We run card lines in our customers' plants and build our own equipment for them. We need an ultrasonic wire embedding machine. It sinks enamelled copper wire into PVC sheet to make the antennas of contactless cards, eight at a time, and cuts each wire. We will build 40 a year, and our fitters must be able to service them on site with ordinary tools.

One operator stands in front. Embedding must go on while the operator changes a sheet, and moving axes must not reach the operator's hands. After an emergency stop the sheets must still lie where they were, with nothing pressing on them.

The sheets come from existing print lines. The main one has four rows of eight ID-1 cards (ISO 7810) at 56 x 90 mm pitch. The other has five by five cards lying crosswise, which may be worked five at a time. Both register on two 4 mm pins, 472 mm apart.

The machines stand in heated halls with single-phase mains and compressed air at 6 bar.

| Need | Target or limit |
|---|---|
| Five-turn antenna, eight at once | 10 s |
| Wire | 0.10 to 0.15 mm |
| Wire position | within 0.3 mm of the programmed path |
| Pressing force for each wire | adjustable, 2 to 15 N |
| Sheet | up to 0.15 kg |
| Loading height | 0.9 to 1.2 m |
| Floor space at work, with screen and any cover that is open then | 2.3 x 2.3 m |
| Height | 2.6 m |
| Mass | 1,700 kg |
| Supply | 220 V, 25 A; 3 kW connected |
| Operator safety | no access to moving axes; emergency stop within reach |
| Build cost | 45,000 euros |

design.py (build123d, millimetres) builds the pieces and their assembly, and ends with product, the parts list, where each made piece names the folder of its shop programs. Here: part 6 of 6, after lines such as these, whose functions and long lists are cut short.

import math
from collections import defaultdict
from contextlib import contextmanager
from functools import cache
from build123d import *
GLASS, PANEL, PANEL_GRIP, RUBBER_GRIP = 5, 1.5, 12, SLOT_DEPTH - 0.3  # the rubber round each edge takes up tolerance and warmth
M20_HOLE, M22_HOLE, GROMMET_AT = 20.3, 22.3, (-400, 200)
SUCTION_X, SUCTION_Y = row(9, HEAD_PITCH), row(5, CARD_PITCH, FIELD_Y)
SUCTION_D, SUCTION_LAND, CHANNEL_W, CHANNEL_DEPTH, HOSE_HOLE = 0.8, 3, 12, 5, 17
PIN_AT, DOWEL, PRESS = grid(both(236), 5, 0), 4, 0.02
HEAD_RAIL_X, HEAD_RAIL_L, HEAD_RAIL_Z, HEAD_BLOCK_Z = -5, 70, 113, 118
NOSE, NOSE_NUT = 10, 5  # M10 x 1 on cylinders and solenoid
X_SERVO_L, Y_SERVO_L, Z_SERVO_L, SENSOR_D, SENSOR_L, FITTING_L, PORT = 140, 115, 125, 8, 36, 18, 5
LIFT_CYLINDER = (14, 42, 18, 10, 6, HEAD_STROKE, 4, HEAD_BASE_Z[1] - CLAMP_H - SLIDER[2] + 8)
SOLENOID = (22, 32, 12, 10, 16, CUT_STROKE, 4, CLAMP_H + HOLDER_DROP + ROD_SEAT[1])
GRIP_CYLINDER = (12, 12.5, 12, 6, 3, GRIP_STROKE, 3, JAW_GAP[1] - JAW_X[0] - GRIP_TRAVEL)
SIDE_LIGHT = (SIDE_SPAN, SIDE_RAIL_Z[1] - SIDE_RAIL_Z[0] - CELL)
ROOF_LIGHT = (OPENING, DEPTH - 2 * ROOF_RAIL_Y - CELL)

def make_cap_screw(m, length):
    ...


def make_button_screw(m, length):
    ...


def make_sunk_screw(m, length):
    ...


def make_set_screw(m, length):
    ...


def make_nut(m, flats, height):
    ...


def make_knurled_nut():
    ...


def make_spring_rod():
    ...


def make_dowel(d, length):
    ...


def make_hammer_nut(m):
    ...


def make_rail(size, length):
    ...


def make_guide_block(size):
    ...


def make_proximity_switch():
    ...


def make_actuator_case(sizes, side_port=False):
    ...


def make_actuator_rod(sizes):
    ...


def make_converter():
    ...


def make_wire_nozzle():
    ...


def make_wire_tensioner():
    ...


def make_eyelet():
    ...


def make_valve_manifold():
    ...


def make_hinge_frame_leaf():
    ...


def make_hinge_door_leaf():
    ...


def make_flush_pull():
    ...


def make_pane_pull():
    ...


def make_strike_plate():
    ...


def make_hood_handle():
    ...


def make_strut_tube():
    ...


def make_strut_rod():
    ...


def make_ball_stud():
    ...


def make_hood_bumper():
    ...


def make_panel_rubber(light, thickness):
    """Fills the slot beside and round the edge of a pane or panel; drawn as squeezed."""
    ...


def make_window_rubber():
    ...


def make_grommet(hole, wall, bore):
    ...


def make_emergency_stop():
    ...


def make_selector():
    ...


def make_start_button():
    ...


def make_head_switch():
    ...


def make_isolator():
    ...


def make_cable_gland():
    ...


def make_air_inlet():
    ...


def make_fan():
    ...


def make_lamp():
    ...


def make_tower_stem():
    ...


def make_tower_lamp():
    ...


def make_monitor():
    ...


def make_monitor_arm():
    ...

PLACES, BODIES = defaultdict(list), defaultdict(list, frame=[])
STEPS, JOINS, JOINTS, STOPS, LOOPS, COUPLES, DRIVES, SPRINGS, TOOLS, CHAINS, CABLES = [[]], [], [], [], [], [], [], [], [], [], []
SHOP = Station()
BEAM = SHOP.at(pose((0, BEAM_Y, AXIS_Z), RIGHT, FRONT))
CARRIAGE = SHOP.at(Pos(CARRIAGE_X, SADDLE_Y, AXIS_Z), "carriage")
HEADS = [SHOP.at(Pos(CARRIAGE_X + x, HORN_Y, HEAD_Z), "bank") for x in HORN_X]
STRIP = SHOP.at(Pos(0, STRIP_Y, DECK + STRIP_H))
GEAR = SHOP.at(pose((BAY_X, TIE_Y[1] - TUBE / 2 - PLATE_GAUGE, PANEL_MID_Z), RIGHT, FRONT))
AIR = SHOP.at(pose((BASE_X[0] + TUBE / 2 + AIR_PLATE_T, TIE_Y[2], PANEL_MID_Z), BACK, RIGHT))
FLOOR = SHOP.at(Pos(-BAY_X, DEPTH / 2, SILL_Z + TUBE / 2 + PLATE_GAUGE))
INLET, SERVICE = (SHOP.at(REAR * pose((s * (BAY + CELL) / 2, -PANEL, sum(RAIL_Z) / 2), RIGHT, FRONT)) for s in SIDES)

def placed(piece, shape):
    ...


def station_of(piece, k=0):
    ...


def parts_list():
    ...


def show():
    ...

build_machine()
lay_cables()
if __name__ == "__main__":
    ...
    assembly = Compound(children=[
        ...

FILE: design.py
        *placed("Lift cylinder", make_actuator_case(LIFT_CYLINDER)),  # Lift cylinder
        *placed("Lift cylinder rod", make_actuator_rod(LIFT_CYLINDER)),  # Lift cylinder rod
        *placed("Nose nut", make_nut(NOSE, 16, NOSE_NUT)),  # Nose nut
        *placed("Head rail", make_rail(12, HEAD_RAIL_L)),  # Head rail
        *placed("Head block", make_guide_block(12)),  # Head block

        *placed("Converter", make_converter()),  # Converter
        *placed("Wire nozzle", make_wire_nozzle()),  # Wire nozzle
        *placed("Cutter solenoid", make_actuator_case(SOLENOID)),  # Cutter solenoid
        *placed("Cutter solenoid rod", make_actuator_rod(SOLENOID)),  # Cutter solenoid rod
        *placed("Guide pin", make_dowel(DOWEL, 45)),  # Guide pin
        *placed("Clamp cylinder", make_actuator_case(GRIP_CYLINDER, side_port=True)),  # Clamp cylinder
        *placed("Clamp cylinder rod", make_actuator_rod(GRIP_CYLINDER)),  # Clamp cylinder rod
        *placed("Eyelet", make_eyelet()),  # Eyelet
        *placed("Spring rod", make_spring_rod()),  # Spring rod
        *placed("Knurled nut", make_knurled_nut()),  # Knurled nut
        *placed("Jam nut", make_nut(4, 7, 3.2)),  # Jam nut
        *placed("Wire tensioner", make_wire_tensioner()),  # Wire tensioner
        *placed("Valve manifold", make_valve_manifold()),  # Valve manifold
        *placed("Emergency stop", make_emergency_stop()),  # Emergency stop
        *placed("Panel nut M22", make_nut(22, 27, 5)),  # Panel nut M22
        *placed("Selector", make_selector()),  # Selector
        *placed("Start button", make_start_button()),  # Start button
        *placed("Head switch", make_head_switch()),  # Head switch
        *placed("Panel nut M12", make_nut(12, 14, 5)),  # Panel nut M12
        *placed("Fan", make_fan()),  # Fan
        *placed("Isolator", make_isolator()),  # Isolator
        *placed("Cable gland", make_cable_gland()),  # Cable gland
        *placed("Panel nut M20", make_nut(20, 24, 5)),  # Panel nut M20
        *placed("Hammer nut M4", make_hammer_nut(4)),  # Hammer nut M4
        *placed("Side panel rubber", make_panel_rubber(SIDE_LIGHT, PANEL)),  # Side panel rubber
        *placed("Grommet", make_grommet(M20_HOLE, PANEL, 15)),  # Grommet
        *placed("Hood bumper", make_hood_bumper()),  # Hood bumper
        *placed("Hood switch", make_proximity_switch()),  # Hood switch
        *placed("Front hood switch", make_proximity_switch()),  # Front hood switch
        *placed("Pane pull", make_pane_pull()),  # Pane pull
        *placed("Window rubber", make_window_rubber()),  # Window rubber
        *placed("Air inlet", make_air_inlet()),  # Air inlet
        *placed("Roof rubber", make_panel_rubber(ROOF_LIGHT, GLASS)),  # Roof rubber
        *placed("Lamp", make_lamp()),  # Lamp
        *placed("Tower stem", make_tower_stem()),  # Tower stem
        *placed("Red tower lamp", make_tower_lamp()),  # Red tower lamp
        *placed("Amber tower lamp", make_tower_lamp()),  # Amber tower lamp
        *placed("Green tower lamp", make_tower_lamp()),  # Green tower lamp
        *placed("Hood handle", make_hood_handle()),  # Hood handle
        *placed("Hinge frame leaf", make_hinge_frame_leaf()),  # Hinge frame leaf
        *placed("Hinge door leaf", make_hinge_door_leaf()),  # Hinge door leaf
        *placed("Strut tube", make_strut_tube()),  # Strut tube
        *placed("Strut rod", make_strut_rod()),  # Strut rod
        *placed("Ball stud", make_ball_stud()),  # Ball stud
        *placed("Lock nut M6", make_nut(6, 10, 7)),  # Lock nut M6
        *placed("Flush pull", make_flush_pull()),  # Flush pull
        *placed("Strike plate", make_strike_plate()),  # Strike plate
        *placed("Monitor arm", make_monitor_arm()),  # Monitor arm
        *placed("Monitor", make_monitor()),  # Monitor
        *placed("Button screw M3x6", make_button_screw(3, 6)),  # Button screw M3x6
        *placed("Button screw M3x8", make_button_screw(3, 8)),  # Button screw M3x8
        *placed("Button screw M4x6", make_button_screw(4, 6)),  # Button screw M4x6
        *placed("Button screw M4x8", make_button_screw(4, 8)),  # Button screw M4x8
        *placed("Button screw M4x10", make_button_screw(4, 10)),  # Button screw M4x10
        *placed("Button screw M4x12", make_button_screw(4, 12)),  # Button screw M4x12
        *placed("Button screw M5x12", make_button_screw(5, 12)),  # Button screw M5x12
        *placed("Button screw M5x16", make_button_screw(5, 16)),  # Button screw M5x16
        *placed("Cap screw M3x10", make_cap_screw(3, 10)),  # Cap screw M3x10
        *placed("Cap screw M3x30", make_cap_screw(3, 30)),  # Cap screw M3x30
        *placed("Cap screw M4x6", make_cap_screw(4, 6)),  # Cap screw M4x6
        *placed("Cap screw M4x12", make_cap_screw(4, 12)),  # Cap screw M4x12
        *placed("Cap screw M4x16", make_cap_screw(4, 16)),  # Cap screw M4x16
        *placed("Cap screw M4x20", make_cap_screw(4, 20)),  # Cap screw M4x20
        *placed("Cap screw M4x25", make_cap_screw(4, 25)),  # Cap screw M4x25
        *placed("Cap screw M4x30", make_cap_screw(4, 30)),  # Cap screw M4x30
        *placed("Cap screw M4x35", make_cap_screw(4, 35)),  # Cap screw M4x35
        *placed("Cap screw M5x12", make_cap_screw(5, 12)),  # Cap screw M5x12
        *placed("Cap screw M5x16", make_cap_screw(5, 16)),  # Cap screw M5x16
        *placed("Cap screw M5x20", make_cap_screw(5, 20)),  # Cap screw M5x20
        *placed("Cap screw M5x25", make_cap_screw(5, 25)),  # Cap screw M5x25
        *placed("Cap screw M5x30", make_cap_screw(5, 30)),  # Cap screw M5x30
        *placed("Cap screw M5x60", make_cap_screw(5, 60)),  # Cap screw M5x60
        *placed("Cap screw M5x65", make_cap_screw(5, 65)),  # Cap screw M5x65
        *placed("Cap screw M6x12", make_cap_screw(6, 12)),  # Cap screw M6x12
        *placed("Cap screw M6x20", make_cap_screw(6, 20)),  # Cap screw M6x20
        *placed("Cap screw M6x25", make_cap_screw(6, 25)),  # Cap screw M6x25
        *placed("Cap screw M6x30", make_cap_screw(6, 30)),  # Cap screw M6x30
        *placed("Cap screw M6x40", make_cap_screw(6, 40)),  # Cap screw M6x40
        *placed("Cap screw M6x65", make_cap_screw(6, 65)),  # Cap screw M6x65
        *placed("Cap screw M8x30", make_cap_screw(8, 30)),  # Cap screw M8x30
        *placed("Cap screw M8x50", make_cap_screw(8, 50)),  # Cap screw M8x50
        *placed("Cap screw M8x100", make_cap_screw(8, 100)),  # Cap screw M8x100
        *placed("Cap screw M10x40", make_cap_screw(10, 40)),  # Cap screw M10x40
        *placed("Cap screw M12x45", make_cap_screw(12, 45)),  # Cap screw M12x45
        *placed("Cap screw M12x100", make_cap_screw(12, 100)),  # Cap screw M12x100
        *placed("Set screw M3x4", make_set_screw(3, 4)),  # Set screw M3x4
        *placed("Set screw M3x12", make_set_screw(3, 12)),  # Set screw M3x12
        *placed("Set screw M5x6", make_set_screw(5, 6)),  # Set screw M5x6
        *placed("Set screw M5x8", make_set_screw(5, 8)),  # Set screw M5x8
        *placed("Sunk screw M4x10", make_sunk_screw(4, 10)),  # Sunk screw M4x10
        *placed("Sunk screw M5x16", make_sunk_screw(5, 16)),  # Sunk screw M5x16
        *placed("Sunk screw M5x20", make_sunk_screw(5, 20)),  # Sunk screw M5x20
        *placed("Sunk screw M6x30", make_sunk_screw(6, 30)),  # Sunk screw M6x30
        *placed("Sunk screw M6x45", make_sunk_screw(6, 45)),  # Sunk screw M6x45
        *placed("Sunk screw M10x40", make_sunk_screw(10, 40)),  # Sunk screw M10x40
    ])
    product = {
        "name": "Eight-head ultrasonic wire embedding machine",
        "yearly": 40,
        "pieces": parts_list(),
        "bodies": dict(BODIES),
        "joins": JOINS,
        "joints": JOINTS,
        "stops": STOPS,
        "loops": LOOPS,
        "couples": COUPLES,
        "drives": DRIVES,
        "tools": TOOLS,
        "springs": SPRINGS,
        # Dowel holes are made at a trial assembly before coating, with the bed on trestles: the columns are squared, the rail bars clocked parallel,
        # each screw's housing and end support lined up with its rails, and each hood frame laid flat, and all are screwed tight.
        # The holes are drilled and reamed through both pieces at the press size: from under the bed, from behind the beam plate, and from outside the hood arms.
        # The pieces are then marked as a set and parted, and the holes that slip over the dowels are eased to H7.
        "tolerances": {"together": [*[["Bed", piece] for piece in ("Left column", "Right column", "Y drive housing", "Y end support")],
                                    *[["Beam plate", piece] for piece in ("Upper rail bar", "Lower rail bar", "X drive housing", "X end support")],
                                    ["Hood hinge rail", "Hood arm"]]},
        # Rails
        #   220 V AC, 25 A (Mains terminals): cord, gland, isolator, breaker, filter; feeds the contactor, and the computer (0.7 A) and the 24 V supply (1.3 A), each on a 4 A fuse.
        #   220 V AC switched, 20 A (Drive terminals): from the contactor only; feeds the four servo drives (10 A), each on a 10 A fuse, and the eight generators (4 A) on one.
        #   Earth, 4 mm2 (Earth terminals): from the cord, and on to back plate, base, cabinet, the four panels, and the frame and sheet of each door.
        #   24 V DC, 10 A (Terminal row): from the supply; safety relay, brake (0.3 A), sensors, controls, fans, lamp, signal tower and monitor (2.8 A).
        #   24 V DC switched, 6 A (Stop terminals): through the safety relay only; both output boards (4.6 A) and the dump valve (0.1 A).
        #   Everything on 220 V is finger-safe (IP20), so the doors open without a key.
        # Loads
        #   X servo (14 A peak): 750 W drive; screened 4 x 1.5 motor cable and encoder cable, up the duct and round the right end of the beam.
        #   Y servos (8.5 A peak): a 400 W drive each; the same pair, through the bed beside each motor.
        #   Z servo (4.7 A peak) and brake: 200 W drive and brake relay; the same pair with two brake cores, through the drag chain.
        #   Converters: a generator each; coaxial lead, junction box, trunk in the chain (four RG316 and five cores, rolling at ten diameters), junction box, coaxial lead.
        #   Cutter solenoids (0.42 A pulses): output boards, through the same trunks. Lift, clamp and cooling valves: output boards, grey multicore in the chain.
        #   Full-pressure valve: second output board, same multicore. For each cut it gives the lift cylinders 6 bar, which hold the heads down with 36 N against the cutters' 25.
        #   Ejector valves: output boards. Fans, lamp and monitor: Terminal row.
        #   Signal tower: plus from the Terminal row, so it stays live in a stop. The safety relay's signalling contact takes red to 0 V, and the first output board amber and green.
        #   Seven limit sensors, the pressure switch, two vacuum switches and the strip's twelve controls: a way each of the Terminal row, then the motion card's inputs.
        # Stop circuit
        #   The machine is worked with the front hood up, one table being loaded while the other is embedded, and both emergency stops lie open on the strip.
        #   The safety relay drops on either stop, when the rear hood is lifted, and when the front hood, a dust cover, is shut over the strip.
        #   At once it gives the drives their quick stop (15 mm from 500 mm/s) and cuts the switched 24 V: cutters, valves and air go off, and the springs lift the heads.
        #   After 0.5 s it drops the drives' torque, the brake relay and the contactor. The ejectors are normally open, ahead of the dump valve, so the sheets stay held.
        #   Both start buttons pressed together reset it, by their second contacts in series with the contactor's mirror contact; one alone then starts its table.
        "cables": CABLES,
        "order": STEPS[0],
        "show": show(),
        "spec": {
            "grams": 1500000, "volts": 220, "watts": 2940,
            # each platen's vacuum, from its hose fitting to its farthest suction hole
            "flows": [{"of": "air", "bar": 0.8, "bore": SUCTION_D, "in": station_of("Platen", k).point(SUCTION_X[0], SUCTION_Y[0], -1),
                       "out": station_of("Hose fitting", k).point(0, 0, FITTING_L - 1)} for k in range(2)],
        },
    }
